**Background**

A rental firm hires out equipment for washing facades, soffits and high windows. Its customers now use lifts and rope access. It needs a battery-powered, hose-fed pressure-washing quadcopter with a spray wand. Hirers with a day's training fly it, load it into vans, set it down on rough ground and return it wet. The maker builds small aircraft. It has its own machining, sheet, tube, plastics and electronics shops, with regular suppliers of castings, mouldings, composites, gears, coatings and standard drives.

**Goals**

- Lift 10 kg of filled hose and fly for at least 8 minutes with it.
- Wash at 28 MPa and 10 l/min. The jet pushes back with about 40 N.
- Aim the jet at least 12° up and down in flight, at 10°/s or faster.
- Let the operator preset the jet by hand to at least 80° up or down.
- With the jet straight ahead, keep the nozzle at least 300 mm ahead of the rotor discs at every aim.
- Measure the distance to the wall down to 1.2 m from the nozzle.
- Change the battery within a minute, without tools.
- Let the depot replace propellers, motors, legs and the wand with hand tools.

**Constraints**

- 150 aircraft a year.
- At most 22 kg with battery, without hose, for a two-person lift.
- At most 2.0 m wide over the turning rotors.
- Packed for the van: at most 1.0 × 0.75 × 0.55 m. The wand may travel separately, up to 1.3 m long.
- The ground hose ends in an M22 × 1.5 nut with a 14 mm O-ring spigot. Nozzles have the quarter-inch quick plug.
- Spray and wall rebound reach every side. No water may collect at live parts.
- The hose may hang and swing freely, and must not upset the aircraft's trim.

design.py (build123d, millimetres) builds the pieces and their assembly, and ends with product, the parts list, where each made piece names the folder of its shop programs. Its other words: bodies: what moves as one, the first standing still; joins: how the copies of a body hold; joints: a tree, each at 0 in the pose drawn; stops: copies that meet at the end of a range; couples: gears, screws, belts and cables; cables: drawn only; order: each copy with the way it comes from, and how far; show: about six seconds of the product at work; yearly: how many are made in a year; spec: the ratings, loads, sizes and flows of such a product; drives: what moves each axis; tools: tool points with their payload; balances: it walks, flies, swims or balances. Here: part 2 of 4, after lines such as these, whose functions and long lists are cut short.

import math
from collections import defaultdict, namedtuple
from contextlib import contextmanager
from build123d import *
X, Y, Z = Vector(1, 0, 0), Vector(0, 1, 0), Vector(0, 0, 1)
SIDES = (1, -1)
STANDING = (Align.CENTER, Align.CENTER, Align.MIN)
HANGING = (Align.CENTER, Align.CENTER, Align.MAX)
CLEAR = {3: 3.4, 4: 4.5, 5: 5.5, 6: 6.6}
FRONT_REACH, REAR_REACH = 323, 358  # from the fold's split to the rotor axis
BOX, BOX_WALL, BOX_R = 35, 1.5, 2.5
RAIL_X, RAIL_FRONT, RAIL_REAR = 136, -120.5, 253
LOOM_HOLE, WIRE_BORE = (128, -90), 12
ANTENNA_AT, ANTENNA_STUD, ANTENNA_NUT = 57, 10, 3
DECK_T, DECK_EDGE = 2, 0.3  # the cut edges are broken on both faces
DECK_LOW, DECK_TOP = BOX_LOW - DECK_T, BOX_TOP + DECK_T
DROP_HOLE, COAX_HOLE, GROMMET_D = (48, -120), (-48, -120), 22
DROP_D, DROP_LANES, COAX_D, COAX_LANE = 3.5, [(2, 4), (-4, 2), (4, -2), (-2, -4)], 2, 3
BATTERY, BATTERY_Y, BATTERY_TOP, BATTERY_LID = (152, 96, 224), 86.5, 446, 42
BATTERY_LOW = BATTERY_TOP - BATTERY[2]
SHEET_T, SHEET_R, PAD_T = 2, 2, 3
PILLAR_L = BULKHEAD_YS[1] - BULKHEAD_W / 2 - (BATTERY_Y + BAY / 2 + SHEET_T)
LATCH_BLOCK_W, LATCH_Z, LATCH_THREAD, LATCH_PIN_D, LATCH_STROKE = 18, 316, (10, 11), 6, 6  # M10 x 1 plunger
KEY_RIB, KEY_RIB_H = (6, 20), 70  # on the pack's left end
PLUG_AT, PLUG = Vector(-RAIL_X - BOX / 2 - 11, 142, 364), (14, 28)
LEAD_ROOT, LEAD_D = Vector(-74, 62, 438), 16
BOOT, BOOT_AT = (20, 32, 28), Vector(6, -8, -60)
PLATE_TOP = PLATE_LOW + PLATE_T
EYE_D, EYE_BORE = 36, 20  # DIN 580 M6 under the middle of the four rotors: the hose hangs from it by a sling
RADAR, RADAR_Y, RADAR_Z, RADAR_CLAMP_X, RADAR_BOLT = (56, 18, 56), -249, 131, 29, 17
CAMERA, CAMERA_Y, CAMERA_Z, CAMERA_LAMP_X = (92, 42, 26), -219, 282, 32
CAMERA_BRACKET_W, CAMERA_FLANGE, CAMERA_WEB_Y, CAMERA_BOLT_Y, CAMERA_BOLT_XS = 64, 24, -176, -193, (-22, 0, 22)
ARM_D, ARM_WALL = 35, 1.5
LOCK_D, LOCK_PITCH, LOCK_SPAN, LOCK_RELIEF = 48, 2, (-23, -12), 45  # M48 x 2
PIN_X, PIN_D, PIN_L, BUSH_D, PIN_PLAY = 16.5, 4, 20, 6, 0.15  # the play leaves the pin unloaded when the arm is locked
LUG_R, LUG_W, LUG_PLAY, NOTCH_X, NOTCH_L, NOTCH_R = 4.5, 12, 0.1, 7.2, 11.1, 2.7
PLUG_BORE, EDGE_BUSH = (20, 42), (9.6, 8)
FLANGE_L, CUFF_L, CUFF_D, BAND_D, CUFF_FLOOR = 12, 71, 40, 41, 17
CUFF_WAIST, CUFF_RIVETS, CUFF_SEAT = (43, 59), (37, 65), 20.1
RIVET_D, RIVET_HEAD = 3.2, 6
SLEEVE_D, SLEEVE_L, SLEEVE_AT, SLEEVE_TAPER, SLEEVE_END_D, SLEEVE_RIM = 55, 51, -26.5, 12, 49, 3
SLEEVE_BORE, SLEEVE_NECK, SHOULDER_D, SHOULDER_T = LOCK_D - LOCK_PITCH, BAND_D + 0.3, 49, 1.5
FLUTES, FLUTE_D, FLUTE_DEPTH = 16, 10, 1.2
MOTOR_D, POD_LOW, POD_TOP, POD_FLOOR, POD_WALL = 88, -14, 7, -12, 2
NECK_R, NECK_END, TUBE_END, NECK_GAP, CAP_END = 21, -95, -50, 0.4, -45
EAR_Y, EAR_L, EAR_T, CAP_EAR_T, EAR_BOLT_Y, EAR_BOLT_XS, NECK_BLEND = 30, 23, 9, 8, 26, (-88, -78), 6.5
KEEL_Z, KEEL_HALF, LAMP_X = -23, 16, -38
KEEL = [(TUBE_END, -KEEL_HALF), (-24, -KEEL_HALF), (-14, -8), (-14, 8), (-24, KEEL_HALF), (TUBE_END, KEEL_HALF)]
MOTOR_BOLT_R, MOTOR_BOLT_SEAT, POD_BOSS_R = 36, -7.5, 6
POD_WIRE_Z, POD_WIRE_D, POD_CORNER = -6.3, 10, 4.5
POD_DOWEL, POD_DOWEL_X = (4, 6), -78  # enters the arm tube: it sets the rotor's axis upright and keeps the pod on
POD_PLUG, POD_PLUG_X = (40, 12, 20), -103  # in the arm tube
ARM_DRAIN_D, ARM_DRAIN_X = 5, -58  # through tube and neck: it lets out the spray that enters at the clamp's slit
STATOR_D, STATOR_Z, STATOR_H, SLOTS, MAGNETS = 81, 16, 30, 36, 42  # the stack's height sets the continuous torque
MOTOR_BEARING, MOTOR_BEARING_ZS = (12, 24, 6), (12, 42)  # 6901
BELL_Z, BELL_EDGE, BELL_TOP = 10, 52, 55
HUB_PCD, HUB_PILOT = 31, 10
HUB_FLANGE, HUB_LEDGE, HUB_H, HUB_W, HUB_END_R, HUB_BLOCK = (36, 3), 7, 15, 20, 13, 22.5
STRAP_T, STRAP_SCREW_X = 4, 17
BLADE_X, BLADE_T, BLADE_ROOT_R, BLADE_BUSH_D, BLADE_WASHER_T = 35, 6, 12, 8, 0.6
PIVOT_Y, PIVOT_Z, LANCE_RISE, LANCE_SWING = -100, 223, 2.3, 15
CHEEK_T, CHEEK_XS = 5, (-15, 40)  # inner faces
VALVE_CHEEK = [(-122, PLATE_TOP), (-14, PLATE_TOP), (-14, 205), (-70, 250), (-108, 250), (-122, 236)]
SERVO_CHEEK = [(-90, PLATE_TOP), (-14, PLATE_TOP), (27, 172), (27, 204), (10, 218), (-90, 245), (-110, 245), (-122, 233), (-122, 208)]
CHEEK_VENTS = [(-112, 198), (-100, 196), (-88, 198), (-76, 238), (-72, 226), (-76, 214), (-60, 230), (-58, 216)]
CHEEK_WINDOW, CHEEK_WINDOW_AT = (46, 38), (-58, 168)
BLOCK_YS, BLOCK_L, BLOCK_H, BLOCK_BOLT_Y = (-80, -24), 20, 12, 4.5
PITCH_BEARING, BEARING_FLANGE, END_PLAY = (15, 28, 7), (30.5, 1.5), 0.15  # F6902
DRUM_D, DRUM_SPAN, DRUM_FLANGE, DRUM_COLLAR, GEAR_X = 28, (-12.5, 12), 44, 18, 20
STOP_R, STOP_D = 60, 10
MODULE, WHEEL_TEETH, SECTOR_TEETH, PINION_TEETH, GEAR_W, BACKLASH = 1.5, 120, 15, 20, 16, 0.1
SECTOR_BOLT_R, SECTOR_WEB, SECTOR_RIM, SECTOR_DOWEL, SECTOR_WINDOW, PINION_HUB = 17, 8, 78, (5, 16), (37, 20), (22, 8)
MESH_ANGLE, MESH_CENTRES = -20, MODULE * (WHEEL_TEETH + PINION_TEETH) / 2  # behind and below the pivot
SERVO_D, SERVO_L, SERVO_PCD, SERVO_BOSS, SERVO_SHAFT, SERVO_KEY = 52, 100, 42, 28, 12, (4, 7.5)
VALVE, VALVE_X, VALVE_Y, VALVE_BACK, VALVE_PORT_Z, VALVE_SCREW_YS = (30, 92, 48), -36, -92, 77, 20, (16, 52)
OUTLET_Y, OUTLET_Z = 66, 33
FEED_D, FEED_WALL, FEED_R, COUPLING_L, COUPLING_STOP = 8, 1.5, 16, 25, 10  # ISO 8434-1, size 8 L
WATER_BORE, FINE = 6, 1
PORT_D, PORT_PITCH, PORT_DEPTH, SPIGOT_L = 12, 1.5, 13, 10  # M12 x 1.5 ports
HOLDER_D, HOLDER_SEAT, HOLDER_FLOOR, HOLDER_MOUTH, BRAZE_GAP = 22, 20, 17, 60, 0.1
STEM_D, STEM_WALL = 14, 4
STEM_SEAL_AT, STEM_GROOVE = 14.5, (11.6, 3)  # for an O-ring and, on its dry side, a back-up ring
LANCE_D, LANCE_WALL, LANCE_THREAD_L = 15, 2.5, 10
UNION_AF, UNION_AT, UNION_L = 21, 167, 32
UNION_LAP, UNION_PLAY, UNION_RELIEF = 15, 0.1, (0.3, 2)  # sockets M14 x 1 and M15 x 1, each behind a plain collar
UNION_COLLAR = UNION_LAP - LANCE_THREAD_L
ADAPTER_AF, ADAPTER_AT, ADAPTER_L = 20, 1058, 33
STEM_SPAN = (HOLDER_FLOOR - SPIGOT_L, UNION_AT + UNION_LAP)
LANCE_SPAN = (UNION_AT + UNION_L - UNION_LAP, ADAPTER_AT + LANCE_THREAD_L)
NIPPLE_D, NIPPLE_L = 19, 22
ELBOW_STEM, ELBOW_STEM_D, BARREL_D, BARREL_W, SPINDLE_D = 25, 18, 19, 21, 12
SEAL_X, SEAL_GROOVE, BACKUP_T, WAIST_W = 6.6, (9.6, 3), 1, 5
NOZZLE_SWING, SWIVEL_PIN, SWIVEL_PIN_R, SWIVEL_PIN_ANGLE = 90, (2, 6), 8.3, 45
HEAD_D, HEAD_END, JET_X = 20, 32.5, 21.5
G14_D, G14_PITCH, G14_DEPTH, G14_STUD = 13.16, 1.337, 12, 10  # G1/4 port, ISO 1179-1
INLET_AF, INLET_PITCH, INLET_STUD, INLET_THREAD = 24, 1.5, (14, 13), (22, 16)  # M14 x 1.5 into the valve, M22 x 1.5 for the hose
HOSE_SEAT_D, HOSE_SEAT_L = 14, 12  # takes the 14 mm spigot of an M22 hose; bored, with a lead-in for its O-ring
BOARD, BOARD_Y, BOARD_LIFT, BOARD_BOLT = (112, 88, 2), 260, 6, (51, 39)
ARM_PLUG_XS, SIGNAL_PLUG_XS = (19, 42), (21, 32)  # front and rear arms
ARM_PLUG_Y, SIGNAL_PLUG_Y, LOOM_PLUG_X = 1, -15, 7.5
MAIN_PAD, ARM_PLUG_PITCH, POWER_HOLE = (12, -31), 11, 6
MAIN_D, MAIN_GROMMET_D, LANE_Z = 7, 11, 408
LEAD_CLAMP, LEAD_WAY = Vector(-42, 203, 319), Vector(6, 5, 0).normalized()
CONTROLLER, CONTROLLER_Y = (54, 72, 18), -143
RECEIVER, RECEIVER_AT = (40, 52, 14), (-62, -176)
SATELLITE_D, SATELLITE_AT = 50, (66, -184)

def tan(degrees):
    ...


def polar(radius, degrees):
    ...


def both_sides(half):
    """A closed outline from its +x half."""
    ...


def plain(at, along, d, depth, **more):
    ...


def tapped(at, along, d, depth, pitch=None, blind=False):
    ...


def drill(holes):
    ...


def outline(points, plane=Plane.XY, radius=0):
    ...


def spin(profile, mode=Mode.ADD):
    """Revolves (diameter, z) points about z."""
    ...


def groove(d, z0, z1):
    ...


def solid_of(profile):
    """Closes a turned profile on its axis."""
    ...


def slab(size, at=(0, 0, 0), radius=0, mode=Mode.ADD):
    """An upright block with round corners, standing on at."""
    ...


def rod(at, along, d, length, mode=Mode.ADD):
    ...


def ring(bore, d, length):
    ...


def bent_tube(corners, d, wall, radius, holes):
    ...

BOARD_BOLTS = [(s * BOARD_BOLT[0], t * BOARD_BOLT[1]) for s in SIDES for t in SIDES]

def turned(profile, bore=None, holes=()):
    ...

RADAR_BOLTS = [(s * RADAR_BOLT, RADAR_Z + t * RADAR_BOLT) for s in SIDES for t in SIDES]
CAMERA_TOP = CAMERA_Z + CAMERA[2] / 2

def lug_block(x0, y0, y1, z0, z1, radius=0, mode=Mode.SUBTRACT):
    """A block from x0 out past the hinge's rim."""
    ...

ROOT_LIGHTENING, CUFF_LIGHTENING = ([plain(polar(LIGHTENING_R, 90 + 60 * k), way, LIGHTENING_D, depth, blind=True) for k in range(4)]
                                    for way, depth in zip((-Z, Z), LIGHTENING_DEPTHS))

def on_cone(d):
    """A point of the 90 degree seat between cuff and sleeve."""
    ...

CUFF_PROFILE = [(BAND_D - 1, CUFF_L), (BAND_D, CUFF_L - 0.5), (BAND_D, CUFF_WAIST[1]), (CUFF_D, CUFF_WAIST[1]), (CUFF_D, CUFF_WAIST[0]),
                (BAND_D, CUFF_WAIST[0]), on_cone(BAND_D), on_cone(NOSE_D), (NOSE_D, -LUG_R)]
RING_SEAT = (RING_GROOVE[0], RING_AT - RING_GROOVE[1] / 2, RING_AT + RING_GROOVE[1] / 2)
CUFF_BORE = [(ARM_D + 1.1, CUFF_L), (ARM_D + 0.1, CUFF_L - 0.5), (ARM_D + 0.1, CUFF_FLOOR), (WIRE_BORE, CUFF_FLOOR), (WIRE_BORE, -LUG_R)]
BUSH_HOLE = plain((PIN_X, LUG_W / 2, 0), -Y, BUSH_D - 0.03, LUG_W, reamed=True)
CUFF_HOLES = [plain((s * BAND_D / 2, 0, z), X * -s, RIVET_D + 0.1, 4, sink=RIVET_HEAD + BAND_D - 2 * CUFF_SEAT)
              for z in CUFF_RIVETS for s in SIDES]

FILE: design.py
def make_hinge_cuff():
    with BuildPart() as cuff:
        add(turned(CUFF_PROFILE, CUFF_BORE))
        groove(*RING_SEAT)
        lug_block(PIN_X - LUG_R - LOCK_D, -LOCK_D, LOCK_D, -LUG_R, 0)
        lug_block(NOTCH_X, LUG_W / 2, LOCK_D, -LUG_R, NOTCH_L, NOTCH_R)
        lug_block(NOTCH_X, -LOCK_D, -LUG_W / 2, -LUG_R, NOTCH_L, NOTCH_R)
        drill([BUSH_HOLE, *CUFF_LIGHTENING, *CUFF_HOLES])
    return cuff.part


SLEEVE_END = SLEEVE_AT + SLEEVE_L
SLEEVE_PROFILE = [(SLEEVE_D - 1.6, SLEEVE_AT), (SLEEVE_D, SLEEVE_AT + 0.8), (SLEEVE_D, SLEEVE_END - SLEEVE_TAPER),
                  (SLEEVE_END_D, SLEEVE_END)]
SLEEVE_THREAD = tapped((0, 0, SLEEVE_AT), Z, LOCK_D, LOCK_SPAN[1] + 2 * LOCK_PITCH - SLEEVE_AT, LOCK_PITCH)
SLEEVE_INSIDE = [(LOCK_D + 0.6, SLEEVE_AT), (SLEEVE_BORE, SLEEVE_AT + 1.3), on_cone(SLEEVE_BORE), on_cone(SLEEVE_NECK),
                 (SLEEVE_NECK, SLEEVE_END)]
FLUTE_R = (SLEEVE_D + FLUTE_D) / 2 - FLUTE_DEPTH


def make_lock_sleeve():
    with BuildPart() as sleeve:
        add(turned(SLEEVE_PROFILE, SLEEVE_INSIDE, [SLEEVE_THREAD]))
        with Locations((0, 0, SLEEVE_AT + SLEEVE_RIM)), PolarLocations(FLUTE_R, FLUTES, 180 / FLUTES):
            Cylinder(FLUTE_D / 2, SLEEVE_L, align=STANDING, mode=Mode.SUBTRACT)
    return sleeve.part


def arm_tube(reach):
    with BuildPart() as tube:
        spin([(ARM_D - 2 * ARM_WALL, CUFF_FLOOR + 0.5), (ARM_D, CUFF_FLOOR + 0.5), (ARM_D, reach + TUBE_END),
              (ARM_D - 2 * ARM_WALL, reach + TUBE_END)])
        drill([plain((ARM_D / 2, 0, z), -X, RIVET_D + 0.1, ARM_D) for z in CUFF_RIVETS])
        drill([plain((0, ARM_D / 2, reach + POD_DOWEL_X), -Y, POD_DOWEL[0] + 0.1, ARM_D)])
        drill([plain((0, ARM_D / 2, reach + ARM_DRAIN_X), -Y, ARM_DRAIN_D, ARM_D)])
    return tube.part


def make_front_arm_tube():
    return arm_tube(FRONT_REACH)


def make_rear_arm_tube():
    return arm_tube(REAR_REACH)


# ---------------------------------------------------------------- motor pods and hubs
def neck_section(ear_t, up, half=EAR_Y):
    """Half of the tube clamp with its two ears, seen along the arm."""
    with BuildSketch(Plane.YZ.offset(NECK_END)) as section:
        Circle(NECK_R)
        Rectangle(2 * half + 10, 2 * ear_t)
        fillet(section.vertices().filter_by(lambda v: abs(v.X) < NECK_R and abs(v.Y) > 1), NECK_BLEND)
        with Locations((0, up * (NECK_GAP + NECK_R))):
            Rectangle(2 * half, 2 * NECK_R, mode=Mode.INTERSECT)
    return section.sketch


def neck_plan(end, base=False):
    """The clamp seen from above, with the round base of the pod or without."""
    ear_end = NECK_END + EAR_L
    half = [(NECK_END, EAR_Y), (ear_end, EAR_Y), (ear_end + EAR_Y - NECK_R, NECK_R), (end, NECK_R)]
    with BuildSketch() as plan:
        add(outline([*((x, -y) for x, y in half), *reversed(half)]))
        if base:
            Circle(MOTOR_D / 2)
        fillet(plan.vertices().filter_by(lambda v: NECK_END < v.X < end - 1 and abs(v.Y) > 1), NECK_BLEND)
        fillet(plan.vertices().group_by(Axis.X)[0], 3)
    return plan.sketch


MOTOR_BOLTS = [polar(MOTOR_BOLT_R, 45 + 90 * k) for k in range(4)]
EAR_BOLTS = [(x, s * EAR_BOLT_Y) for x in EAR_BOLT_XS for s in SIDES]
POD_EAR_HOLES = [tapped((*spot, -NECK_GAP), -Z, 3, EAR_T + 1) for spot in EAR_BOLTS]
POD_BOLT_HOLES = [plain((*spot, POD_LOW), Z, CLEAR[4], POD_TOP - POD_LOW) for spot in MOTOR_BOLTS]
POD_BOLT_SEATS = [plain((*spot, POD_LOW), Z, 8, MOTOR_BOLT_SEAT - POD_LOW, blind=True) for spot in MOTOR_BOLTS]
POD_LAMP_HOLE = tapped((LAMP_X, 0, KEEL_Z), Z, 8, POD_WIRE_Z - KEEL_Z - 3, 1.25)
POD_DRAIN = plain((0, 30, POD_LOW), Z, 3, POD_FLOOR - POD_LOW)
NECK_DRAIN = plain((ARM_DRAIN_X, 0, -NECK_R), Z, ARM_DRAIN_D, NECK_R - ARM_D / 2 + 1)
POD_DOWEL_HOLE = plain((POD_DOWEL_X, 0, -NECK_R), Z, POD_DOWEL[0] - 0.025, POD_DOWEL[1], reamed=True)
POD_WIRE_HOLE = plain((TUBE_END, 0, POD_WIRE_Z), X, POD_WIRE_D, 12)


def pod_pocket():
    with BuildSketch() as pocket:
        Circle(MOTOR_D / 2 - POD_WALL)
        with PolarLocations(MOTOR_BOLT_R + POD_BOSS_R, 4, 45):
            SlotCenterToCenter(2 * POD_BOSS_R, 2 * POD_BOSS_R, mode=Mode.SUBTRACT)
    return Face(pocket.face().outer_wire().offset_2d(-POD_CORNER).offset_2d(POD_CORNER)).moved(Pos(0, 0, POD_FLOOR))


def make_motor_pod():
    with BuildPart() as pod:
        extrude(neck_section(EAR_T, -1), TUBE_END - NECK_END, dir=X)
        slab((2 * MOTOR_D, 2 * MOTOR_D, -NECK_GAP - POD_LOW), (TUBE_END + MOTOR_D, 0, POD_LOW))
        extrude(outline(KEEL, Plane.XY.offset(KEEL_Z)), POD_LOW - KEEL_Z, dir=Z)
        extrude(neck_plan(0, base=True), MOTOR_D, both=True, mode=Mode.INTERSECT)
        rod((0, 0, POD_LOW), Z, MOTOR_D, POD_TOP - POD_LOW)
        rod((NECK_END, 0, 0), X, ARM_D, TUBE_END - NECK_END, Mode.SUBTRACT)
        extrude(pod_pocket(), POD_TOP - POD_FLOOR, dir=Z, mode=Mode.SUBTRACT)
        drill([*POD_EAR_HOLES, *POD_BOLT_HOLES, *POD_BOLT_SEATS, POD_LAMP_HOLE, POD_DRAIN, POD_WIRE_HOLE, POD_DOWEL_HOLE, NECK_DRAIN])
    return pod.part


CAP_HOLES = [plain((*spot, NECK_GAP), Z, CLEAR[3], CAP_EAR_T + 1) for spot in EAR_BOLTS]


def make_pod_cap():
    with BuildPart() as cap:
        extrude(neck_section(CAP_EAR_T, 1), CAP_END - NECK_END, dir=X)
        extrude(neck_plan(CAP_END), MOTOR_D, both=True, mode=Mode.INTERSECT)
        rod((NECK_END, 0, 0), X, ARM_D, TUBE_END - NECK_END, Mode.SUBTRACT)
        drill(CAP_HOLES)
    return cap.part


HUB_BOLTS = [polar(HUB_PCD / 2, angle) for angle in (60, 120, 240, 300)]
HUB_HOLES = [*(plain((*spot, HUB_FLANGE[1]), -Z, CLEAR[3], HUB_FLANGE[1]) for spot in HUB_BOLTS),
             plain((0, 0, HUB_H), -Z, HUB_PILOT, HUB_H, reamed=True),
             *(tapped((s * BLADE_X, 0, HUB_LEDGE), -Z, 5, HUB_LEDGE) for s in SIDES),
             *(tapped((s * STRAP_SCREW_X, 0, HUB_H), -Z, 4, HUB_H) for s in SIDES)]
STRAP_HOLES = [plain((s * x, 0, STRAP_T), -Z, d, STRAP_T) for s in SIDES for x, d in ((BLADE_X, 5.3), (STRAP_SCREW_X, CLEAR[4]))]


def hub_plan():
    with BuildSketch() as plan:
        Rectangle(2 * BLADE_X, HUB_W)
        with Locations((BLADE_X, 0), (-BLADE_X, 0)):
            Circle(HUB_END_R)
        fillet(plan.vertices().filter_by(lambda v: abs(v.X) < BLADE_X), 8)
    return plan.sketch


def make_propeller_hub():
    with BuildPart() as hub:
        with BuildSketch() as foot:
            add(hub_plan())
            RectangleRounded(25, HUB_FLANGE[0], 3.5)
            fillet(foot.vertices().filter_by(lambda v: abs(v.X) < HUB_W and abs(v.Y) < HUB_W / 2 + 0.1), 4.2)
        extrude(amount=HUB_FLANGE[1])
        extrude(hub_plan(), HUB_LEDGE)
        slab((2 * HUB_BLOCK, HUB_W, HUB_H))
        drill(HUB_HOLES)
    return hub.part


def make_hub_strap():
    with BuildPart() as strap:
        extrude(hub_plan(), STRAP_T)
        drill(STRAP_HOLES)
    return strap.part


# ---------------------------------------------------------------- lance mount
def toward_mesh(distance):
    """y and z of a point on the line from the pivot to the pinion."""
    y, z = polar(distance, MESH_ANGLE)
    return PIVOT_Y + y, PIVOT_Z + z


SERVO_AT, STOP_AT = toward_mesh(MESH_CENTRES), toward_mesh(STOP_R)
SERVO_BOLTS = [polar(SERVO_PCD / 2, MESH_ANGLE + 45 + 90 * k) for k in range(4)]
SERVO_SCREWS = [(SERVO_AT[0] + y, SERVO_AT[1] + z) for y, z in SERVO_BOLTS]
BLOCK_BOLT_YS, BLOCK_SCREW_YS = ([y + s * t * BLOCK_BOLT_Y for y, t in zip(BLOCK_YS, (-1, 1))] for s in SIDES)
CHEEK_BOLTS = [*((y, PLATE_TOP + BLOCK_H / 2) for y in BLOCK_BOLT_YS), STOP_AT]


def cheek_seats(servo):
    """Bored after cutting: K7 for the F6902, and the servo's pilot."""
    seat = plain((PIVOT_Y, PIVOT_Z, CHEEK_T), -Z, PITCH_BEARING[1] - 0.005, CHEEK_T)
    return [seat, plain((*SERVO_AT, CHEEK_T), -Z, SERVO_BOSS, CHEEK_T)] if servo else [seat]


def cheek_holes(servo):
    if servo:
        return [plain((*spot, CHEEK_T), -Z, 4.2, CHEEK_T) for spot in CHEEK_BOLTS + SERVO_SCREWS]
    return [tapped((*spot, CHEEK_T), -Z, 4, CHEEK_T) for spot in CHEEK_BOLTS]


def cheek(servo):
    """Drawn flat: x is the aircraft's y, and y the height above the floor."""
    with BuildPart() as plate:
        with BuildSketch():
            add(outline(SERVO_CHEEK if servo else VALVE_CHEEK, radius=6))
            with Locations(CHEEK_WINDOW_AT):
                RectangleRounded(*CHEEK_WINDOW, 8, mode=Mode.SUBTRACT)
            if not servo:
                with Locations(*CHEEK_VENTS):
                    Circle(3, mode=Mode.SUBTRACT)
        extrude(amount=CHEEK_T)
        drill(cheek_seats(servo) + cheek_holes(servo))
    return plate.part


def make_valve_cheek():
    return cheek(False)


def make_servo_cheek():
    return cheek(True)


BLOCK_W = CHEEK_XS[1] - CHEEK_XS[0]
BLOCK_HOLES = [*(plain((s * BLOCK_W / 2, BLOCK_BOLT_Y, 0), X * -s, 4.2, BLOCK_W / 2) for s in SIDES),
               tapped((0, -BLOCK_BOLT_Y, -BLOCK_H / 2), Z, 5, BLOCK_H)]


def make_cheek_block():
    with BuildPart() as block:
        Box(BLOCK_W, BLOCK_L, BLOCK_H)
        drill(BLOCK_HOLES)
    return block.part


STOP_BORE = 4.2


def make_stop_post():
    return ring(STOP_BORE, STOP_D, BLOCK_W)


SPINDLE_TIP = BARREL_W / 2 - 0.3


def spindle_pin(middle, shoulder):
    """From its tip to its shoulder, the pin that turns in an elbow whose middle lies at that z."""
    return [(SPINDLE_D - 1, middle - SPINDLE_TIP), (SPINDLE_D - 0.05, middle - SPINDLE_TIP + 0.8), (SPINDLE_D - 0.05, shoulder)]


def spindle_grooves(middle):
    return [(SEAL_GROOVE[0], middle + at - w / 2, middle + at + w / 2)
            for at, w in ((-SEAL_X, SEAL_GROOVE[1]), (0, WAIST_W), (SEAL_X, SEAL_GROOVE[1]))]


def spindle_ways(middle, end):
    """The retainer's thread, the water's way along the pin up to end, and the cross hole in the waist."""
    tip = middle - SPINDLE_TIP
    return [tapped((0, 0, tip), Z, 6, 10), plain((0, 0, tip), Z, 5, end - tip),
            plain((SEAL_GROOVE[0] / 2, 0, middle), -X, 4, SEAL_GROOVE[0])]


JOURNAL_D = PITCH_BEARING[0] + 0.005  # k5
BEARING_XS = (CHEEK_XS[0] + BEARING_FLANGE[1], CHEEK_XS[1] - BEARING_FLANGE[1])  # faces of the flanges, between the cheeks
SHOULDERS = (BEARING_XS[0] + END_PLAY, BEARING_XS[1] - END_PLAY)
JOURNAL_ENDS = (BEARING_XS[0] - PITCH_BEARING[2], BEARING_XS[1] + PITCH_BEARING[2])
FEED_SHOULDER = VALVE_X + BARREL_W / 2 + 0.5
CRADLE_WHEEL_SIDE = [(JOURNAL_D - 1, JOURNAL_ENDS[1]), (JOURNAL_D, JOURNAL_ENDS[1] - 0.5), (JOURNAL_D, SHOULDERS[1]),
                     (DRUM_COLLAR - 0.03, SHOULDERS[1]), (DRUM_COLLAR - 0.03, GEAR_X), (DRUM_FLANGE, GEAR_X)]
CRADLE_FEED_SIDE = [*spindle_pin(VALVE_X, FEED_SHOULDER), (JOURNAL_D - 0.5, FEED_SHOULDER), (JOURNAL_D - 0.5, JOURNAL_ENDS[0] - 1),
                    (JOURNAL_D, JOURNAL_ENDS[0]), (JOURNAL_D, SHOULDERS[0]), (DRUM_COLLAR, SHOULDERS[0]), (DRUM_COLLAR, DRUM_SPAN[0]),
                    (DRUM_D, DRUM_SPAN[0]), (DRUM_D, DRUM_SPAN[1]), (DRUM_FLANGE, DRUM_SPAN[1])]
SECTOR_BOLTS = [polar(SECTOR_BOLT_R, angle) for angle in (30, 150, 210, 330)]
SECTOR_DOWELS = [(0, s * SECTOR_BOLT_R) for s in SIDES]
CRADLE_WAYS = spindle_ways(VALVE_X, 1 - HOLDER_SEAT / 2)
CRADLE_SEAT = plain((DRUM_D / 2, 0, 0), -X, HOLDER_SEAT, DRUM_D, reamed=True)
CRADLE_HOLES = [*(tapped((*spot, GEAR_X), -Z, 3, GEAR_X - DRUM_SPAN[1]) for spot in SECTOR_BOLTS),
                *(plain((*spot, GEAR_X), -Z, SECTOR_DOWEL[0] - 0.025, GEAR_X - DRUM_SPAN[1], reamed=True) for spot in SECTOR_DOWELS)]


def make_lance_cradle():
    """z is the pitch axis. The water comes in along it, through a swivel on the valve's side, so no hose has to bend."""
    with BuildPart() as cradle:
        spin(solid_of(CRADLE_FEED_SIDE + CRADLE_WHEEL_SIDE[::-1]))
        for sizes in spindle_grooves(VALVE_X):
            groove(*sizes)
        drill([*CRADLE_WAYS, CRADLE_SEAT, *CRADLE_HOLES])
    return cradle.part


HOLDER_PROFILE = [(HOLDER_SEAT - 1.5, -DRUM_D / 2), (HOLDER_SEAT - BRAZE_GAP, 0.7 - DRUM_D / 2), (HOLDER_SEAT - BRAZE_GAP, DRUM_D / 2),
                  (HOLDER_D, DRUM_D / 2), (HOLDER_D, HOLDER_MOUTH - 10), (HOLDER_D - 2, HOLDER_MOUTH)]
HOLDER_BORE = [(STEM_D + 1, HOLDER_MOUTH), (STEM_D, HOLDER_MOUTH - 1.5), (STEM_D, HOLDER_FLOOR)]
HOLDER_HOLES = [tapped((0, 0, HOLDER_FLOOR), -Z, PORT_D, SPIGOT_L + 2, FINE),
                plain((0, 0, HOLDER_FLOOR), -Z, PORT_D - FINE, HOLDER_FLOOR + 4),
                plain((-HOLDER_SEAT / 2, 0, 0), X, WATER_BORE, HOLDER_SEAT / 2)]


def make_lance_holder():
    """Its plain bore takes the lance's bending; the thread behind the seal only holds the lance in."""
    return turned(HOLDER_PROFILE, HOLDER_BORE, HOLDER_HOLES)


OUTLET = Vector(VALVE_X, VALVE_Y + OUTLET_Y, PLATE_TOP + VALVE[2])
FEED_PORT = Vector(VALVE_X, PIVOT_Y + ELBOW_STEM, PIVOT_Z)
FEED_PATH = [OUTLET + Z * COUPLING_STOP, Vector(VALVE_X, OUTLET.Y, PIVOT_Z), FEED_PORT + Y * COUPLING_STOP]


def make_feed_pipe():
    return bent_tube(FEED_PATH, FEED_D, FEED_WALL, FEED_R, ())


def gear_face(teeth):
    """Involute teeth at 20 degrees, one of them on +x."""
    pitch_r = MODULE * teeth / 2
    base_r, root_r, tip_r = pitch_r * math.cos(math.radians(20)), pitch_r - 1.25 * MODULE, pitch_r + MODULE
    roll = lambda r: math.degrees(math.sqrt((r / base_r) ** 2 - 1) - math.acos(base_r / r)) if r > base_r else 0
    half = lambda r: math.degrees((math.pi * MODULE / 2 - BACKLASH) / (2 * pitch_r)) + roll(pitch_r) - roll(r)
    start = max(base_r, root_r)
    with BuildSketch() as face:
        with BuildLine():
            for k in range(teeth):
                flank = lambda r, s, tooth=k: polar(r, 360 * tooth / teeth + s * half(r))
                for s in SIDES:
                    ThreePointArc(flank(start, s), flank((start + tip_r) / 2, s), flank(tip_r, s))
                    if start > root_r:
                        Line(flank(root_r, s), flank(start, s))
                Line(flank(tip_r, -1), flank(tip_r, 1))
                Line(flank(root_r, 1), flank(root_r, -1, k + 1))
        make_face()
    return face.sketch


SECTOR_TIP = MODULE * (WHEEL_TEETH + 2) / 2
SECTOR_HOLES = [plain(Vector(*spot, SECTOR_WEB).rotate(Axis.Z, -MESH_ANGLE), -Z, d, SECTOR_WEB, reamed=reamed)
                for spots, d, reamed in (([(0, 0)], DRUM_COLLAR, True), (SECTOR_BOLTS, CLEAR[3], False),
                                         (SECTOR_DOWELS, SECTOR_DOWEL[0] + 0.03, True)) for spot in spots]


def sector_blank(tip=SECTOR_TIP):
    """A fan along +x that ends in two tooth gaps; the ends of its slot meet the stop post."""
    corner = Vector(polar(SECTOR_TIP - 2 * MODULE, 180 * SECTOR_TEETH / WHEEL_TEETH))
    heel = Vector(polar(DRUM_FLANGE / 2, corner.get_angle(X) + math.degrees(math.acos(DRUM_FLANGE / 2 / corner.length))))
    far = corner + (corner - heel) / 4
    with BuildSketch() as blank:
        Circle(DRUM_FLANGE / 2)
        add(outline([(heel.X, -heel.Y), (far.X, -far.Y), (far.X, far.Y), (heel.X, heel.Y)]))
        Circle(tip, mode=Mode.INTERSECT)
        SlotArc(Edge.make_three_point_arc(*(polar(STOP_R, k * LANCE_SWING) for k in (-1, 0, 1))), STOP_D + 1, mode=Mode.SUBTRACT)
        with Locations((SECTOR_WINDOW[0], 0)):
            Circle(SECTOR_WINDOW[1] / 2, mode=Mode.SUBTRACT)
    return blank.sketch


def make_pitch_sector():
    with BuildPart() as sector:
        extrude(gear_face(WHEEL_TEETH), GEAR_W, dir=Z)
        extrude(sector_blank(SECTOR_TIP + MODULE), GEAR_W, dir=Z, mode=Mode.INTERSECT)
        rod((0, 0, SECTOR_WEB), Z, 2 * SECTOR_RIM, GEAR_W, Mode.SUBTRACT)
        drill(SECTOR_HOLES)
    return sector.part


PINION_HOLES = [plain((0, 0, -PINION_HUB[1]), Z, SERVO_SHAFT, GEAR_W + PINION_HUB[1], reamed=True),
                tapped((0, PINION_HUB[0] / 2, -PINION_HUB[1] / 2), -Y, 4, PINION_HUB[0] / 2 - 5)]

KEYWAY_TO = SERVO_KEY[1] + 0.3  # DIN 6885, 4 x 4


def make_pitch_pinion():
    with BuildPart() as pinion:
        extrude(gear_face(PINION_TEETH), GEAR_W, dir=Z)
        Cylinder(PINION_HUB[0] / 2, PINION_HUB[1], align=HANGING)
        drill(PINION_HOLES)
        slab((KEYWAY_TO, SERVO_KEY[0], GEAR_W + PINION_HUB[1]), (KEYWAY_TO / 2, 0, -PINION_HUB[1]), mode=Mode.SUBTRACT)
    return pinion.part


# ---------------------------------------------------------------- lance and nozzle swivel
def male_end(d, pitch, tip, shoulder):
    """A threaded spigot from its tip to its shoulder: chamfer, thread, relief."""
    way = math.copysign(1, shoulder - tip)
    relief, core = shoulder - way * 2 * pitch, d - 1.5 * pitch
    return [(core, tip), (d, tip + way * 0.75 * pitch), (d, relief), (core, relief), (core, shoulder)]


def across_corners(af):
    return af / math.cos(math.radians(30))


def hex_fitting(af, profile, holes):
    with BuildPart() as fitting:
        with BuildSketch():
            RegularPolygon(across_corners(af) / 2, 6)
        extrude(amount=2 * af, both=True)
        spin(solid_of(profile), Mode.INTERSECT)
        drill(holes)
    return fitting.part


STEM_L, LANCE_L = STEM_SPAN[1] - STEM_SPAN[0], LANCE_SPAN[1] - LANCE_SPAN[0]
STEM_PILOT = HOLDER_MOUTH - STEM_SPAN[0] + 1
STEM_PROFILE = [*male_end(PORT_D, FINE, 0, SPIGOT_L), (STEM_D - 0.6, SPIGOT_L), (STEM_D - 0.05, SPIGOT_L + 0.7),
                (STEM_D - 0.05, STEM_PILOT), (STEM_D, STEM_PILOT + 1), (STEM_D, STEM_L - 0.7), (STEM_D - 1.4, STEM_L)]
STEM_SEAT = (STEM_GROOVE[0], STEM_SEAL_AT - STEM_GROOVE[1] / 2, STEM_SEAL_AT + STEM_GROOVE[1] / 2)
TUBE_PROFILE = [(LANCE_D - 1.4, LANCE_L), (LANCE_D, LANCE_L - 0.7), (LANCE_D, 0.7), (LANCE_D - 1.4, 0)]


def make_lance_stem():
    with BuildPart() as stem:
        spin(solid_of(STEM_PROFILE))
        groove(*STEM_SEAT)
        rod((0, 0, 0), Z, STEM_D - 2 * STEM_WALL, STEM_L, Mode.SUBTRACT)
    return stem.part


def make_lance_tube():
    return turned(TUBE_PROFILE, holes=[plain((0, 0, 0), Z, LANCE_D - 2 * LANCE_WALL, LANCE_L)])


def union_socket(d, mouth, way):
    """Collar, thread and relief. The collar steadies the tube on its full wall, beyond the thread's run-out; the tube's end seats on the floor."""
    at, relief = Vector(0, 0, mouth), UNION_LAP - UNION_RELIEF[1]
    return [plain(at, way, d + UNION_PLAY, UNION_COLLAR, sink=d + 0.7),
            tapped(at + way * UNION_COLLAR, way, d, relief - UNION_COLLAR, FINE),
            plain(at + way * relief, way, d + UNION_RELIEF[0], UNION_RELIEF[1])]


UNION_PROFILE = [(18, 0), (20.6, 2), (20.6, 9), (25, 12), (25, UNION_L - 2), (19, UNION_L)]
STEM_SOCKET, TUBE_SOCKET = union_socket(STEM_D, 0, Z), union_socket(LANCE_D, UNION_L, -Z)
UNION_HOLES = [plain((0, 0, 0), Z, 8, UNION_L), *STEM_SOCKET, *TUBE_SOCKET]


def make_lance_union():
    return hex_fitting(UNION_AF, UNION_PROFILE, UNION_HOLES)


ADAPTER_PROFILE = [(19, 0), (24, 1.5), (24, 11), (19.6, 13), (19.6, 20), (16.5, ADAPTER_L)]
ADAPTER_HOLES = [tapped((0, 0, ADAPTER_L), -Z, PORT_D, PORT_DEPTH, PORT_PITCH),
                 tapped((0, 0, 0), Z, LANCE_D, LANCE_THREAD_L + 0.5, FINE, blind=True), plain((0, 0, 0), Z, PORT_D - PORT_PITCH, ADAPTER_L)]


def make_lance_adapter():
    return hex_fitting(ADAPTER_AF, ADAPTER_PROFILE, ADAPTER_HOLES)


NIPPLE_PROFILE = [*male_end(PORT_D, PORT_PITCH, -SPIGOT_L, 0), (NIPPLE_D - 2, 0), (NIPPLE_D, 1), (NIPPLE_D, NIPPLE_L - 1),
                  (NIPPLE_D - 2, NIPPLE_L), *male_end(PORT_D, PORT_PITCH, NIPPLE_L + SPIGOT_L, NIPPLE_L)[::-1]]


def make_swivel_nipple():
    return turned(NIPPLE_PROFILE, [(WATER_BORE, -SPIGOT_L), (WATER_BORE, NIPPLE_L + SPIGOT_L)])


ELBOW_HOLES = [tapped((0, 0, -ELBOW_STEM), Z, PORT_D, PORT_DEPTH, PORT_PITCH, blind=True), plain((0, 0, -ELBOW_STEM), Z, 5, ELBOW_STEM - 3)]
ELBOW_BORE = plain((BARREL_W / 2, 0, 0), -X, SPINDLE_D, BARREL_W, reamed=True, sink=SPINDLE_D + 1)
ELBOW_RELIEF, RELIEF_RAMP = (13.5, 2.4), 14  # the seals pass the cross hole without touching it, and ride out on the ramp
ELBOW_SQUARE = 11  # where the round stem leaves the barrel's square neck


def elbow_rebate():
    """The stop pin's way round one end of the barrel."""
    with BuildSketch(Plane((ELBOW_STEM_D / 2, 0, 0), Z, X).rotated((SWIVEL_PIN_ANGLE, 0, 0))) as way:
        with Locations((-SWIVEL_PIN[0] / 2, 0)):
            Rectangle(BARREL_D, 2 * BARREL_D, align=(Align.MIN, Align.CENTER))
        Circle(SWIVEL_PIN_R - SWIVEL_PIN[0] / 2 - 0.2, mode=Mode.SUBTRACT)
        fillet(way.vertices().sort_by_distance((0, 0, 0))[:3].filter_by(lambda v: v.X < 0), SWIVEL_PIN[0] / 2 + 0.1)
    return way.sketch


def make_swivel_elbow():
    d, half = ELBOW_RELIEF[0], ELBOW_RELIEF[1] / 2
    end = half + (d - SPINDLE_D + 1) / 2 / tan(RELIEF_RAMP)
    with BuildPart() as elbow:
        rod((-BARREL_W / 2, 0, 0), X, BARREL_D, BARREL_W)
        chamfer(elbow.edges().filter_by(GeomType.CIRCLE), 1)
        slab((ELBOW_STEM_D, BARREL_D, ELBOW_SQUARE), (0, 0, -ELBOW_SQUARE))
        rod((0, 0, -ELBOW_STEM), Z, ELBOW_STEM_D - 0.4, ELBOW_STEM - ELBOW_SQUARE)
        revolve(outline(both_sides([(end, 0), (end, SPINDLE_D / 2 - 0.5), (half, d / 2)])), Axis.X, mode=Mode.SUBTRACT)
        extrude(elbow_rebate(), BARREL_W, dir=X, mode=Mode.SUBTRACT)
        drill([ELBOW_BORE, *ELBOW_HOLES])
    return elbow.part


HEAD_FLAT, HEAD_START = HEAD_D / 2, BARREL_W / 2
SPINDLE_WAYS = spindle_ways(0, JET_X)
JET_PORT = tapped((HEAD_FLAT, 0, JET_X), -X, G14_D, G14_DEPTH, G14_PITCH, blind=True)
SWIVEL_PIN_AT = Vector(*polar(SWIVEL_PIN_R, SWIVEL_PIN_ANGLE), ELBOW_STEM_D / 2 + 0.2)
SWIVEL_PIN_HOLE = plain(SWIVEL_PIN_AT, Z, SWIVEL_PIN[0] - 0.02, SWIVEL_PIN[1], blind=True, reamed=True)


def head_section():
    with BuildSketch(Plane.XY.offset(HEAD_START)) as section:
        Circle(HEAD_D / 2)
        Rectangle(HEAD_FLAT, HEAD_D, align=(Align.MIN, Align.CENTER))
    return section.sketch


def make_swivel_spindle():
    """z is the swivel's axis; the jet leaves along x."""
    with BuildPart() as spindle:
        extrude(head_section(), HEAD_END - HEAD_START)
        chamfer(spindle.edges().group_by(Axis.Z)[-1], 1)
        spin(solid_of(spindle_pin(0, HEAD_START)))
        for sizes in spindle_grooves(0):
            groove(*sizes)
        drill([*SPINDLE_WAYS, JET_PORT, SWIVEL_PIN_HOLE])
    return spindle.part


RETAINER_PROFILE = [*male_end(6, 1, -8, 0), (8.2, 0), (8.2, 1), (17, 1), (17, 2.5), (15, 4), (10, 5)]
RETAINER_SLOT = (2, 1.6)


def make_swivel_retainer():
    with BuildPart() as cap:
        spin(solid_of(RETAINER_PROFILE))
        slab((BARREL_D, RETAINER_SLOT[0], 5), (0, 0, RETAINER_PROFILE[-1][1] - RETAINER_SLOT[1]), mode=Mode.SUBTRACT)
    return cap.part


INLET_HEX = 8
INLET_END = -INLET_HEX - INLET_THREAD[1]
INLET_PROFILE = [*male_end(INLET_THREAD[0], INLET_PITCH, INLET_END, -INLET_HEX), (23, -INLET_HEX), (28, 1.5 - INLET_HEX), (28, -1.5),
                 (23, 0), *male_end(INLET_STUD[0], INLET_PITCH, INLET_STUD[1], 0)[::-1]]
INLET_HOLES = [plain((0, 0, INLET_END), Z, WATER_BORE, INLET_STUD[1] - INLET_END)]
INLET_BORE = [(HOSE_SEAT_D + 1, INLET_END), (HOSE_SEAT_D, INLET_END + 1.5), (HOSE_SEAT_D, INLET_END + HOSE_SEAT_L)]


def make_hose_inlet():
    with BuildPart() as inlet:
        add(hex_fitting(INLET_AF, INLET_PROFILE, INLET_HOLES))
        spin(solid_of(INLET_BORE), Mode.SUBTRACT)
    return inlet.part


def make_power_board():
    with BuildPart() as board:
        slab(BOARD, radius=3)
        drill([plain((*spot, 0), Z, 3.2, BOARD[2]) for spot in BOARD_BOLTS])
        drill([plain((s * x + t * ARM_PLUG_PITCH / 2, ARM_PLUG_Y, 0), Z, POWER_HOLE, BOARD[2])
               for x in ARM_PLUG_XS for s in SIDES for t in SIDES])
        drill([plain((s * MAIN_PAD[0], MAIN_PAD[1], 0), Z, POWER_HOLE, BOARD[2]) for s in SIDES])
    return board.part


# ---------------------------------------------------------------- standard parts
BUTTON = {3: (5.7, 1.65, 2), 4: (7.6, 2.2, 2.5), 5: (9.5, 2.75, 3), 6: (10.5, 3.3, 4)}  # ISO 7380: head, height, key
CAP = {3: (5.5, 3, 2.5), 4: (7, 4, 3), 5: (8.5, 5, 4)}  # ISO 4762
LOCKNUT = {3: (5.5, 2.4, 4), 4: (7, 3.2, 5), 5: (8, 4.7, 6.2), 6: (10, 5.2, 7)}  # ISO 10511: flats, hexagon, height


def hexagon(af, z, height, mode=Mode.ADD):
    extrude(outline([polar(across_corners(af) / 2, 60 * k) for k in range(6)], Plane.XY.offset(z)), height, dir=Z, mode=mode)


def socket_screw(d, length, head, key):
    with BuildPart() as screw:
        spin(solid_of([(0.77 * d, -length), (d, 0.12 * d - length), *head]))
        hexagon(key, head[-1][1] - 0.35 * d, d, Mode.SUBTRACT)
    return screw.part


def make_button_screw(d, length):
    head, height, key = BUTTON[d]
    return socket_screw(d, length, [(d, 0), (head, 0), (head, 0.15 * height), (0.9 * head, 0.45 * height), (0.48 * head, height)], key)


def make_cap_screw(d, length):
    head, height, key = CAP[d]
    return socket_screw(d, length, [(d, 0), (head, 0), (head, 0.9 * height), (0.9 * head, height)], key)


def make_blind_rivet():
    grip = CUFF_SEAT - ARM_D / 2 + ARM_WALL + 0.15
    return turned([(3, -grip - 2), (4.4, -grip - 1), (4.4, -grip), (RIVET_D, -grip), (RIVET_D, (RIVET_D - RIVET_HEAD) / 2),
                   (RIVET_HEAD, 0)], [(1.9, -2), (1.9, 0)])


def make_set_screw(d, length):
    return socket_screw(d, length, [(d, 0)], d / 2)


def make_locknut(d):
    af, body, height = LOCKNUT[d]
    with BuildPart() as nut:
        hexagon(af, 0, body)
        spin(solid_of([(0.94 * af, body), (0.8 * af, height)]))
        rod((0, 0, 0), Z, d, height, Mode.SUBTRACT)
    return nut.part


def make_antenna_nut():
    with BuildPart() as nut:
        hexagon(10, 0, ANTENNA_NUT)
        rod((0, 0, 0), Z, 6, ANTENNA_NUT, Mode.SUBTRACT)
    return nut.part


RIVET_NUT_L = {3: 7.5, 4: 9}  # as set


def make_rivet_nut(d):
    end, bulge = -RIVET_NUT_L[d], -BOX_WALL - 1.2
    return turned([(d + 2, end), (d + 2, bulge), (d + 3.6, bulge), (d + 3.6, -BOX_WALL), (d + 2, -BOX_WALL), (d + 2, -0.5), (d + 3, 0)],
                  [(d, end), (d, 0)])


def dowel(d, length):
    return turned([(0.8 * d, 0), (d, 0.1 * d), (d, length - 0.1 * d), (0.8 * d, length)])


def o_ring(bore, cord):
    with BuildPart() as seal:
        Torus((bore + cord) / 2, cord / 2)
    return seal.part


def bearing_ring(size, outer):
    bore, d, width = size
    between = round(bore + 0.32 * (d - bore), 1)
    return ring(between + 0.1, d, width) if outer else ring(bore, between, width)


def make_hinge_pin():
    return dowel(PIN_D, PIN_L)


def make_sector_dowel():
    return dowel(*SECTOR_DOWEL)


def make_hinge_bush():
    return ring(PIN_D + PIN_PLAY, BUSH_D, LUG_W)


def make_sleeve_ring():
    return o_ring(38.5, 1.5)


def make_stem_seal():
    return o_ring(11.5, 1.5)


def make_pod_dowel():
    return dowel(*POD_DOWEL)


def make_swivel_pin():
    return dowel(*SWIVEL_PIN)


def make_swivel_seal():
    return o_ring(9.5, 1.5)


def make_blade_bush():
    return ring(5.2, BLADE_BUSH_D, HUB_H - HUB_LEDGE)


def make_blade_washer():
    return ring(BLADE_BUSH_D + 0.2, 22, BLADE_WASHER_T)


def make_pitch_bearing_outer():
    with BuildPart() as outer:
        add(bearing_ring(PITCH_BEARING, True))
        add(ring(PITCH_BEARING[1], *BEARING_FLANGE))
    return outer.part


def make_pitch_bearing_inner():
    return bearing_ring(PITCH_BEARING, False)


def make_sealing_washer():
    return ring(4.1, 9, 1)


def make_canopy_buffer():
    return ring(4.1, 11, 5.5)


def make_wave_washer():
    return ring(8.4, 16, 0.5)


def make_backup_ring():
    return ring(SEAL_GROOVE[0], SPINDLE_D, BACKUP_T)


def make_stem_backup_ring():
    return ring(STEM_GROOVE[0], STEM_D, BACKUP_T)


def make_hose_eye():
    with BuildPart() as eye:
        spin(solid_of([(6, 13), (6, 0), (20, 0), (20, -3), (12, -6)]))
        with Locations(Plane.YZ.shift_origin((0, 0, -EYE_D / 2 - 0.5))):
            Torus((EYE_D + EYE_BORE) / 4, (EYE_D - EYE_BORE) / 4)
    return eye.part


LEAD_CLAMP_HOLE = tapped((0, 0, DECK_LOW - LEAD_CLAMP.Z), -Z, 4, 10)


def make_lead_clamp():
    with BuildPart() as clamp:
        rod(LEAD_WAY * -5, LEAD_WAY, 2 * MAIN_D + 5, 10)
        rod((0, 0, 0), Z, 9, LEAD_CLAMP_HOLE.at.Z)
        rod(LEAD_WAY * -5, LEAD_WAY, 2 * MAIN_D + 0.4, 10, Mode.SUBTRACT)
        drill([LEAD_CLAMP_HOLE])
    return clamp.part


def make_cable_clip():
    with BuildPart() as clip:
        slab((12, 12, 1), (0, 0, -3), 1)
        rod((0, -3, 0), Y, 5.6, 6)
        rod((0, -3, 0), Y, 3.6, 6, Mode.SUBTRACT)
    return clip.part


def make_board_standoff():
    return ring(3, 4.2, DECK_T + BOARD_LIFT)


LATCH_HEX = 5


def make_battery_latch():
    d, length = LATCH_THREAD
    with BuildPart() as body:
        rod((0, 0, 0), -Z, d, length)
        hexagon(13, 0, LATCH_HEX)
        rod((0, 0, -length), Z, LATCH_PIN_D + 0.06, length + LATCH_HEX, Mode.SUBTRACT)
    return body.part


def make_latch_plunger():
    tip = 0.5 - LATCH_BLOCK_W
    return turned([(LATCH_PIN_D - 2, tip), (LATCH_PIN_D, tip + 1), (LATCH_PIN_D, LATCH_HEX), (12, LATCH_HEX), (12, 13), (21, 17), (21, 20),
                   (16, 22)])


def grommet(d, bore, spots=((0, 0),)):
    return turned([(d + 4, -1.5), (d + 4, 0), (d, 0), (d, DECK_T), (d + 4, DECK_T), (d + 4, DECK_T + 1.5)],
                  holes=[plain((*spot, -1.5), Z, bore, DECK_T + 3) for spot in spots])


def make_grommet():
    return grommet(GROMMET_D, GROMMET_D - 4)


def make_lead_grommet():
    return grommet(MAIN_GROMMET_D, MAIN_D)


def make_drop_grommet():
    return grommet(GROMMET_D, DROP_D, DROP_LANES)


def make_coax_grommet():
    return grommet(GROMMET_D, COAX_D, [(s * COAX_LANE, 0) for s in SIDES])


def make_edge_bush():
    bore, length = EDGE_BUSH
    with BuildPart() as bush:
        add(ring(bore, WIRE_BORE, length))
        fillet(bush.edges().filter_by(GeomType.CIRCLE).group_by(SortBy.RADIUS)[0], 1)
    return bush.part


def make_cable_bush():
    return ring(8.8, POD_WIRE_D, 9)


def make_guide_pillar():
    with BuildPart() as pillar:
        hexagon(7, 0, PILLAR_L)
        rod((0, 0, 0), -Z, 4, 8)
        rod((0, 0, PILLAR_L), -Z, 4, 10, Mode.SUBTRACT)
    return pillar.part


# ---------------------------------------------------------------- bought units
STATOR_HOLES = [tapped((*spot, POD_TOP), Z, 4, 6) for spot in MOTOR_BOLTS]
PHASES = [polar(30, angle) for angle in (76, 90, 104)]
TOOTH_W, YOKE_D = 2.4, 58


def make_motor_stator():
    low, high = MOTOR_BEARING_ZS
    _, seat, width = MOTOR_BEARING
    top = STATOR_Z + STATOR_H
    with BuildPart() as stator:
        spin([(seat, POD_TOP), (MOTOR_D, POD_TOP), (MOTOR_D, BELL_Z - 1), (82, BELL_Z - 1), (82, POD_TOP + 6), (30, POD_TOP + 6), (30, 23),
              (48, 23), (48, STATOR_Z), (YOKE_D, STATOR_Z),
              (YOKE_D, top), (48, top), (48, 27), (30, 27), (30, high + width), (seat, high + width), (seat, high), (seat - 3, high),
              (seat - 3, low + width), (seat, low + width)])
        with BuildSketch(Plane.XY.offset(STATOR_Z)):
            with PolarLocations(STATOR_D / 2 - 0.1, SLOTS):
                Rectangle(12, TOOTH_W, align=(Align.MAX, Align.CENTER))
                Rectangle(1.2, 5.4, align=(Align.MAX, Align.CENTER))
        extrude(amount=STATOR_H)
        drill([*STATOR_HOLES, *(plain((*spot, POD_TOP), Z, 4.5, 6) for spot in PHASES)])
    return stator.part


def make_motor_winding():
    with BuildPart() as winding:
        with BuildSketch(Plane.XY.offset(STATOR_Z - 2)):
            with PolarLocations(34.5, SLOTS):
                Rectangle(8.6, 4.9)
        extrude(amount=STATOR_H + 4)
        with BuildSketch(Plane.XY.offset(STATOR_Z)):
            with PolarLocations(34.5, SLOTS):
                Rectangle(10, TOOTH_W)
        extrude(amount=STATOR_H, mode=Mode.SUBTRACT)
        spin([(52, STATOR_Z - 2.5), (63, STATOR_Z - 2.5), (63, STATOR_Z - 0.5), (52, STATOR_Z - 0.5)])
    return winding.part


BELL_HOLES = [tapped((*spot, BELL_TOP), -Z, 3, 5.5) for spot in HUB_BOLTS]


def make_motor_bell():
    low, high = MOTOR_BEARING_ZS
    shaft, _, width = MOTOR_BEARING
    roof = BELL_TOP - 5.5
    with BuildPart() as bell:
        spin(solid_of([(9, low - 4), (9, low - 1.5), (15, low - 1.5), (15, low), (shaft, low), (shaft, high + width), (15, high + width),
                       (15, roof), (MOTOR_D - 3, roof), (MOTOR_D - 3, BELL_Z), (MOTOR_D, BELL_Z),
                       (MOTOR_D, BELL_EDGE - 1), (MOTOR_D - 2, BELL_EDGE), (MOTOR_D - 10, BELL_EDGE + 1.2), (62, BELL_EDGE + 1.5),
                       (44, BELL_TOP), (HUB_PILOT - 0.04, BELL_TOP), (HUB_PILOT - 0.04, BELL_TOP + 2.5), (HUB_PILOT - 1, BELL_TOP + 3)]))
        with BuildSketch(Plane.XY.offset(STATOR_Z)):
            with PolarLocations(STATOR_D / 2 + 0.4, MAGNETS):
                Rectangle(2, 4.8, align=(Align.MIN, Align.CENTER))
        extrude(amount=STATOR_H)
        drill(BELL_HOLES)
    return bell.part


def make_motor_bearing_outer():
    return bearing_ring(MOTOR_BEARING, True)


def make_motor_bearing_inner():
    return bearing_ring(MOTOR_BEARING, False)


GAP_PAD_T = 1
DRIVER, DRIVER_X = (56, 36, POD_TOP - POD_FLOOR - GAP_PAD_T), 4


def make_speed_controller():
    with BuildPart() as driver:
        slab(DRIVER, (DRIVER_X, 0, POD_FLOOR + GAP_PAD_T), 4)
    return driver.part


def make_gap_pad():
    with BuildPart() as pad:
        slab((*DRIVER[:2], GAP_PAD_T + 0.2), (DRIVER_X, 0, POD_FLOOR), 4)
    return pad.part


def make_pod_plug():
    with BuildPart() as pair:
        Box(*POD_PLUG)
        fillet(pair.edges().filter_by(Axis.X).group_by(Axis.Z)[-1], 5)
    return pair.part


def make_arm_lamp():
    with BuildPart() as lamp:
        spin(solid_of([(8, 8), (8, 0), (23, 0), (22, -6), (15, -12), (7, -14)]))
    return lamp.part


def make_battery():
    w, d, h = BATTERY
    lid, rib = h - BATTERY_LID, LATCH_Z - LATCH_PIN_D / 2 - 0.3 - BATTERY_LOW
    with BuildPart() as pack:
        slab((w, d, lid), radius=5)
        slab((w + 4, d + 4, BATTERY_LID), (0, 0, lid), 4)
        chamfer(pack.edges().group_by(Axis.Z)[-1], 1.5)
        slab((w + 7, d + 7, 3), (0, 0, lid + 8), 5)
        for x in (-58, -20, 20, 58):
            slab((8, d + 7, 8), (x, 0, lid))
        for x in (-60, 60):
            slab((3, d + 6, 28), (x, 0, lid + 11))
        slab((16, d + 8, 6), (8, 0, h - 14), 1)
        slab((84, 34, 6), (8, 6, h - 6), 6, Mode.SUBTRACT)
        slab((72, 20, 1), (2, -34, h - 1), 4, Mode.SUBTRACT)
        for x, size in ((-22, 11), (-4, 5), (6, 5), (16, 5), (26, 5)):
            rod((x, -34, h - 1), Z, size, 1.2)
        with BuildSketch(Plane.XZ.offset(-6)):
            with BuildLine():
                ThreePointArc((-56, h - 1), (8, h + 30), (72, h - 1))
                ThreePointArc((-50, h - 1), (8, h + 26), (66, h - 1))
                Line((-56, h - 1), (-50, h - 1))
                Line((66, h - 1), (72, h - 1))
            make_face()
        extrude(amount=11, both=True)
        for x in (-50, 66):
            slab((18, 30, 6), (x, 6, h), 3)
        extrude(outline([(w / 2, rib - KEY_RIB_H), (w / 2 + KEY_RIB[0], rib - KEY_RIB_H + 2 * KEY_RIB[0]), (w / 2 + KEY_RIB[0], rib),
                         (w / 2, rib)], Plane.XZ), KEY_RIB[1] / 2, both=True)  # its ramp pushes the latch back, which snaps in over its top
        rod(LEAD_ROOT - Vector(0, BATTERY_Y, BATTERY_LOW), LEAD_PATH[1] - LEAD_ROOT, LEAD_D, 30, Mode.SUBTRACT)
    return pack.part


LEAD_R, LEAD_GRIP, PLUG_H, PLUG_GRIP = 46, 7, 24, 0.05
LEAD_PATH = [LEAD_ROOT, PLUG_AT + Z * 126, PLUG_AT + Z * (PLUG_H - LEAD_GRIP)]


def make_battery_lead():
    into = (LEAD_PATH[1] - LEAD_ROOT).normalized()
    turn = into.get_angle(-Z)
    inward = Vector(-into.X, -into.Y, 0).normalized()
    centre = LEAD_PATH[1] - Z * (LEAD_R * tan(turn / 2)) + inward * LEAD_R
    ribs = [Plane(centre - inward * a + Z * b, z_dir=inward * b + Z * a)
            for a, b in (polar(LEAD_R, angle) for angle in range(3, int(turn) - 3, 5))]
    ribs += [Plane(centre - inward * LEAD_R - Z * drop) for drop in range(3, 24, 4)]
    ribs += [Plane(LEAD_PATH[1] - into * (LEAD_R * tan(turn / 2) + back), z_dir=into) for back in range(3, 24, 4)]
    tube, rib = bent_tube(LEAD_PATH, LEAD_D, 0.8, LEAD_R, ()), ring(LEAD_D - 0.8, LEAD_D + 1.6, 2)
    with BuildPart() as conduit:
        add(tube)
        with Locations(*ribs):
            add(rib)
    return conduit.part


def make_battery_plug():
    with BuildPart() as plug:
        slab((PLUG[0] + 5, PLUG[1] + 2, PLUG_H), radius=4)
        for z in (6, 10, 14):
            slab((PLUG[0] + 6, PLUG[1] - 10, 2), (0, 0, z))
        slab((PLUG[0] - 3 + PLUG_GRIP, PLUG[1] - 3 + PLUG_GRIP, 10), (0, 0, -10), 3)
        rod((0, 0, PLUG_H), -Z, LEAD_D, LEAD_GRIP, Mode.SUBTRACT)
    return plug.part


def make_power_socket():
    wall = -RAIL_X - BOX / 2 - PLUG_AT.X
    with BuildPart() as socket:
        slab((*PLUG, 34), (0, 0, -34), 3)
        slab(BOOT, tuple(BOOT_AT), 5)
        fillet(socket.edges().group_by(Axis.Z)[0], 3)
        slab((wall, PLUG[1] - 8, 10), (wall / 2, 0, -10))
        slab((2, PLUG[1] + 20, 10), (wall - 1, 0, -10))
        slab((PLUG[0] - 3, PLUG[1] - 3, 10), (0, 0, -10), 3, Mode.SUBTRACT)
        drill([plain((wall, s * (PLUG[1] / 2 + 5), -5), -X, CLEAR[3], 2) for s in SIDES])
    return socket.part


RADAR_HOLES = [tapped((x, RADAR_Y, z), -Y, 3, 8) for x, z in RADAR_BOLTS]


def make_radar():
    w, d, h = RADAR
    with BuildPart() as radar:
        with BuildSketch(Plane.XZ.offset(-RADAR_Y)):
            with Locations((0, RADAR_Z)):
                RectangleRounded(w, h, 4)
        extrude(amount=d)
        chamfer(radar.edges().group_by(Axis.Y)[0], 1.5)
        with BuildSketch(Plane.XZ.offset(9 - RADAR_Y)):
            with Locations((0, RADAR_Z)):
                RectangleRounded(w + 2, h + 2, 4)
                with GridLocations(w - 1, h - 1, 2, 2):
                    Circle(3.5)
        extrude(amount=6)
        drill(RADAR_HOLES)
    return radar.part


CAMERA_HOLES = [tapped((x, CAMERA_BOLT_Y, CAMERA_TOP), -Z, 3, 7) for x in CAMERA_BOLT_XS]


def make_camera():
    w, d, h = CAMERA
    with BuildPart() as camera:
        for inset, depth, mode in ((0, d, Mode.ADD), (4, 1.5, Mode.SUBTRACT)):
            with BuildSketch(Plane.XZ.offset(-CAMERA_Y)):
                with Locations((0, CAMERA_Z)):
                    SlotOverall(w - inset, h - inset)
            extrude(amount=-depth, mode=mode)
        rod((0, CAMERA_Y + 2, CAMERA_Z), -Y, 15, 4)
        rod((0, CAMERA_Y - 2, CAMERA_Z), Y, 10, 1.5, Mode.SUBTRACT)
        drill(CAMERA_HOLES)
    return camera.part


def make_camera_lamp():
    return turned([(16, 0), (16, 1.5), (12, 2.6), (6, 3.2)])


def make_antenna_socket():
    with BuildPart() as socket:
        hexagon(9, 0, 3.5)
        rod((0, 0, 0), -Z, 6, ANTENNA_STUD)
    return socket.part


ANTENNA_HOLE = tapped((0, 0, 0), -Z, 6, 7, 0.75)


def make_antenna():
    return turned([(9, 0), (9, -11), (7.5, -13), (7, -95), (4, -98)], holes=[ANTENNA_HOLE])


def cased_unit(size):
    with BuildPart() as unit:
        slab(size, radius=4)
        chamfer(unit.edges().group_by(Axis.Z)[-1], 1)
    return unit.part


def make_flight_controller():
    return cased_unit(CONTROLLER)


def make_receiver():
    return cased_unit(RECEIVER)


def make_satellite_module():
    return turned([(SATELLITE_D, 0), (SATELLITE_D, 10), (SATELLITE_D - 8, 15)])


def make_damping_pad():
    with BuildPart() as pad:
        slab((34, 34, PAD_T), radius=3)
    return pad.part


def header(size):
    """A board socket with its keyed plug in it."""
    with BuildPart() as pair:
        slab(size)
        chamfer(pair.edges().filter_by(Axis.Z).group_by(Axis.X)[0], size[1] / 4)
    return pair.part


ARM_PLUG, SIGNAL_PLUG = (21, 10.4, 30), (8, 7, 22)
LOOM_PLUG, PAYLOAD_PLUG = (12, 12.4, 24), (12, 10.4, 24)  # 8 and 6 ways, so that neither loom fits the other's header


def make_arm_plug():
    return header(ARM_PLUG)


def make_signal_plug():
    return header(SIGNAL_PLUG)


def make_loom_plug():
    return header(LOOM_PLUG)


def make_payload_plug():
    return header(PAYLOAD_PLUG)


SERVO_HOLES = [tapped((*spot, 0), Z, 4, 8) for spot in SERVO_BOLTS]


def make_pitch_servo():
    return turned([(SERVO_BOSS - 0.05, -2), (SERVO_BOSS - 0.05, 0), (SERVO_D, 0), (SERVO_D, 52), (SERVO_D - 12, 53),
                   (SERVO_D - 12, SERVO_L - 3), (SERVO_D - 18, SERVO_L)], [(SERVO_SHAFT + 0.05, -2), (SERVO_SHAFT + 0.05, 8)], SERVO_HOLES)
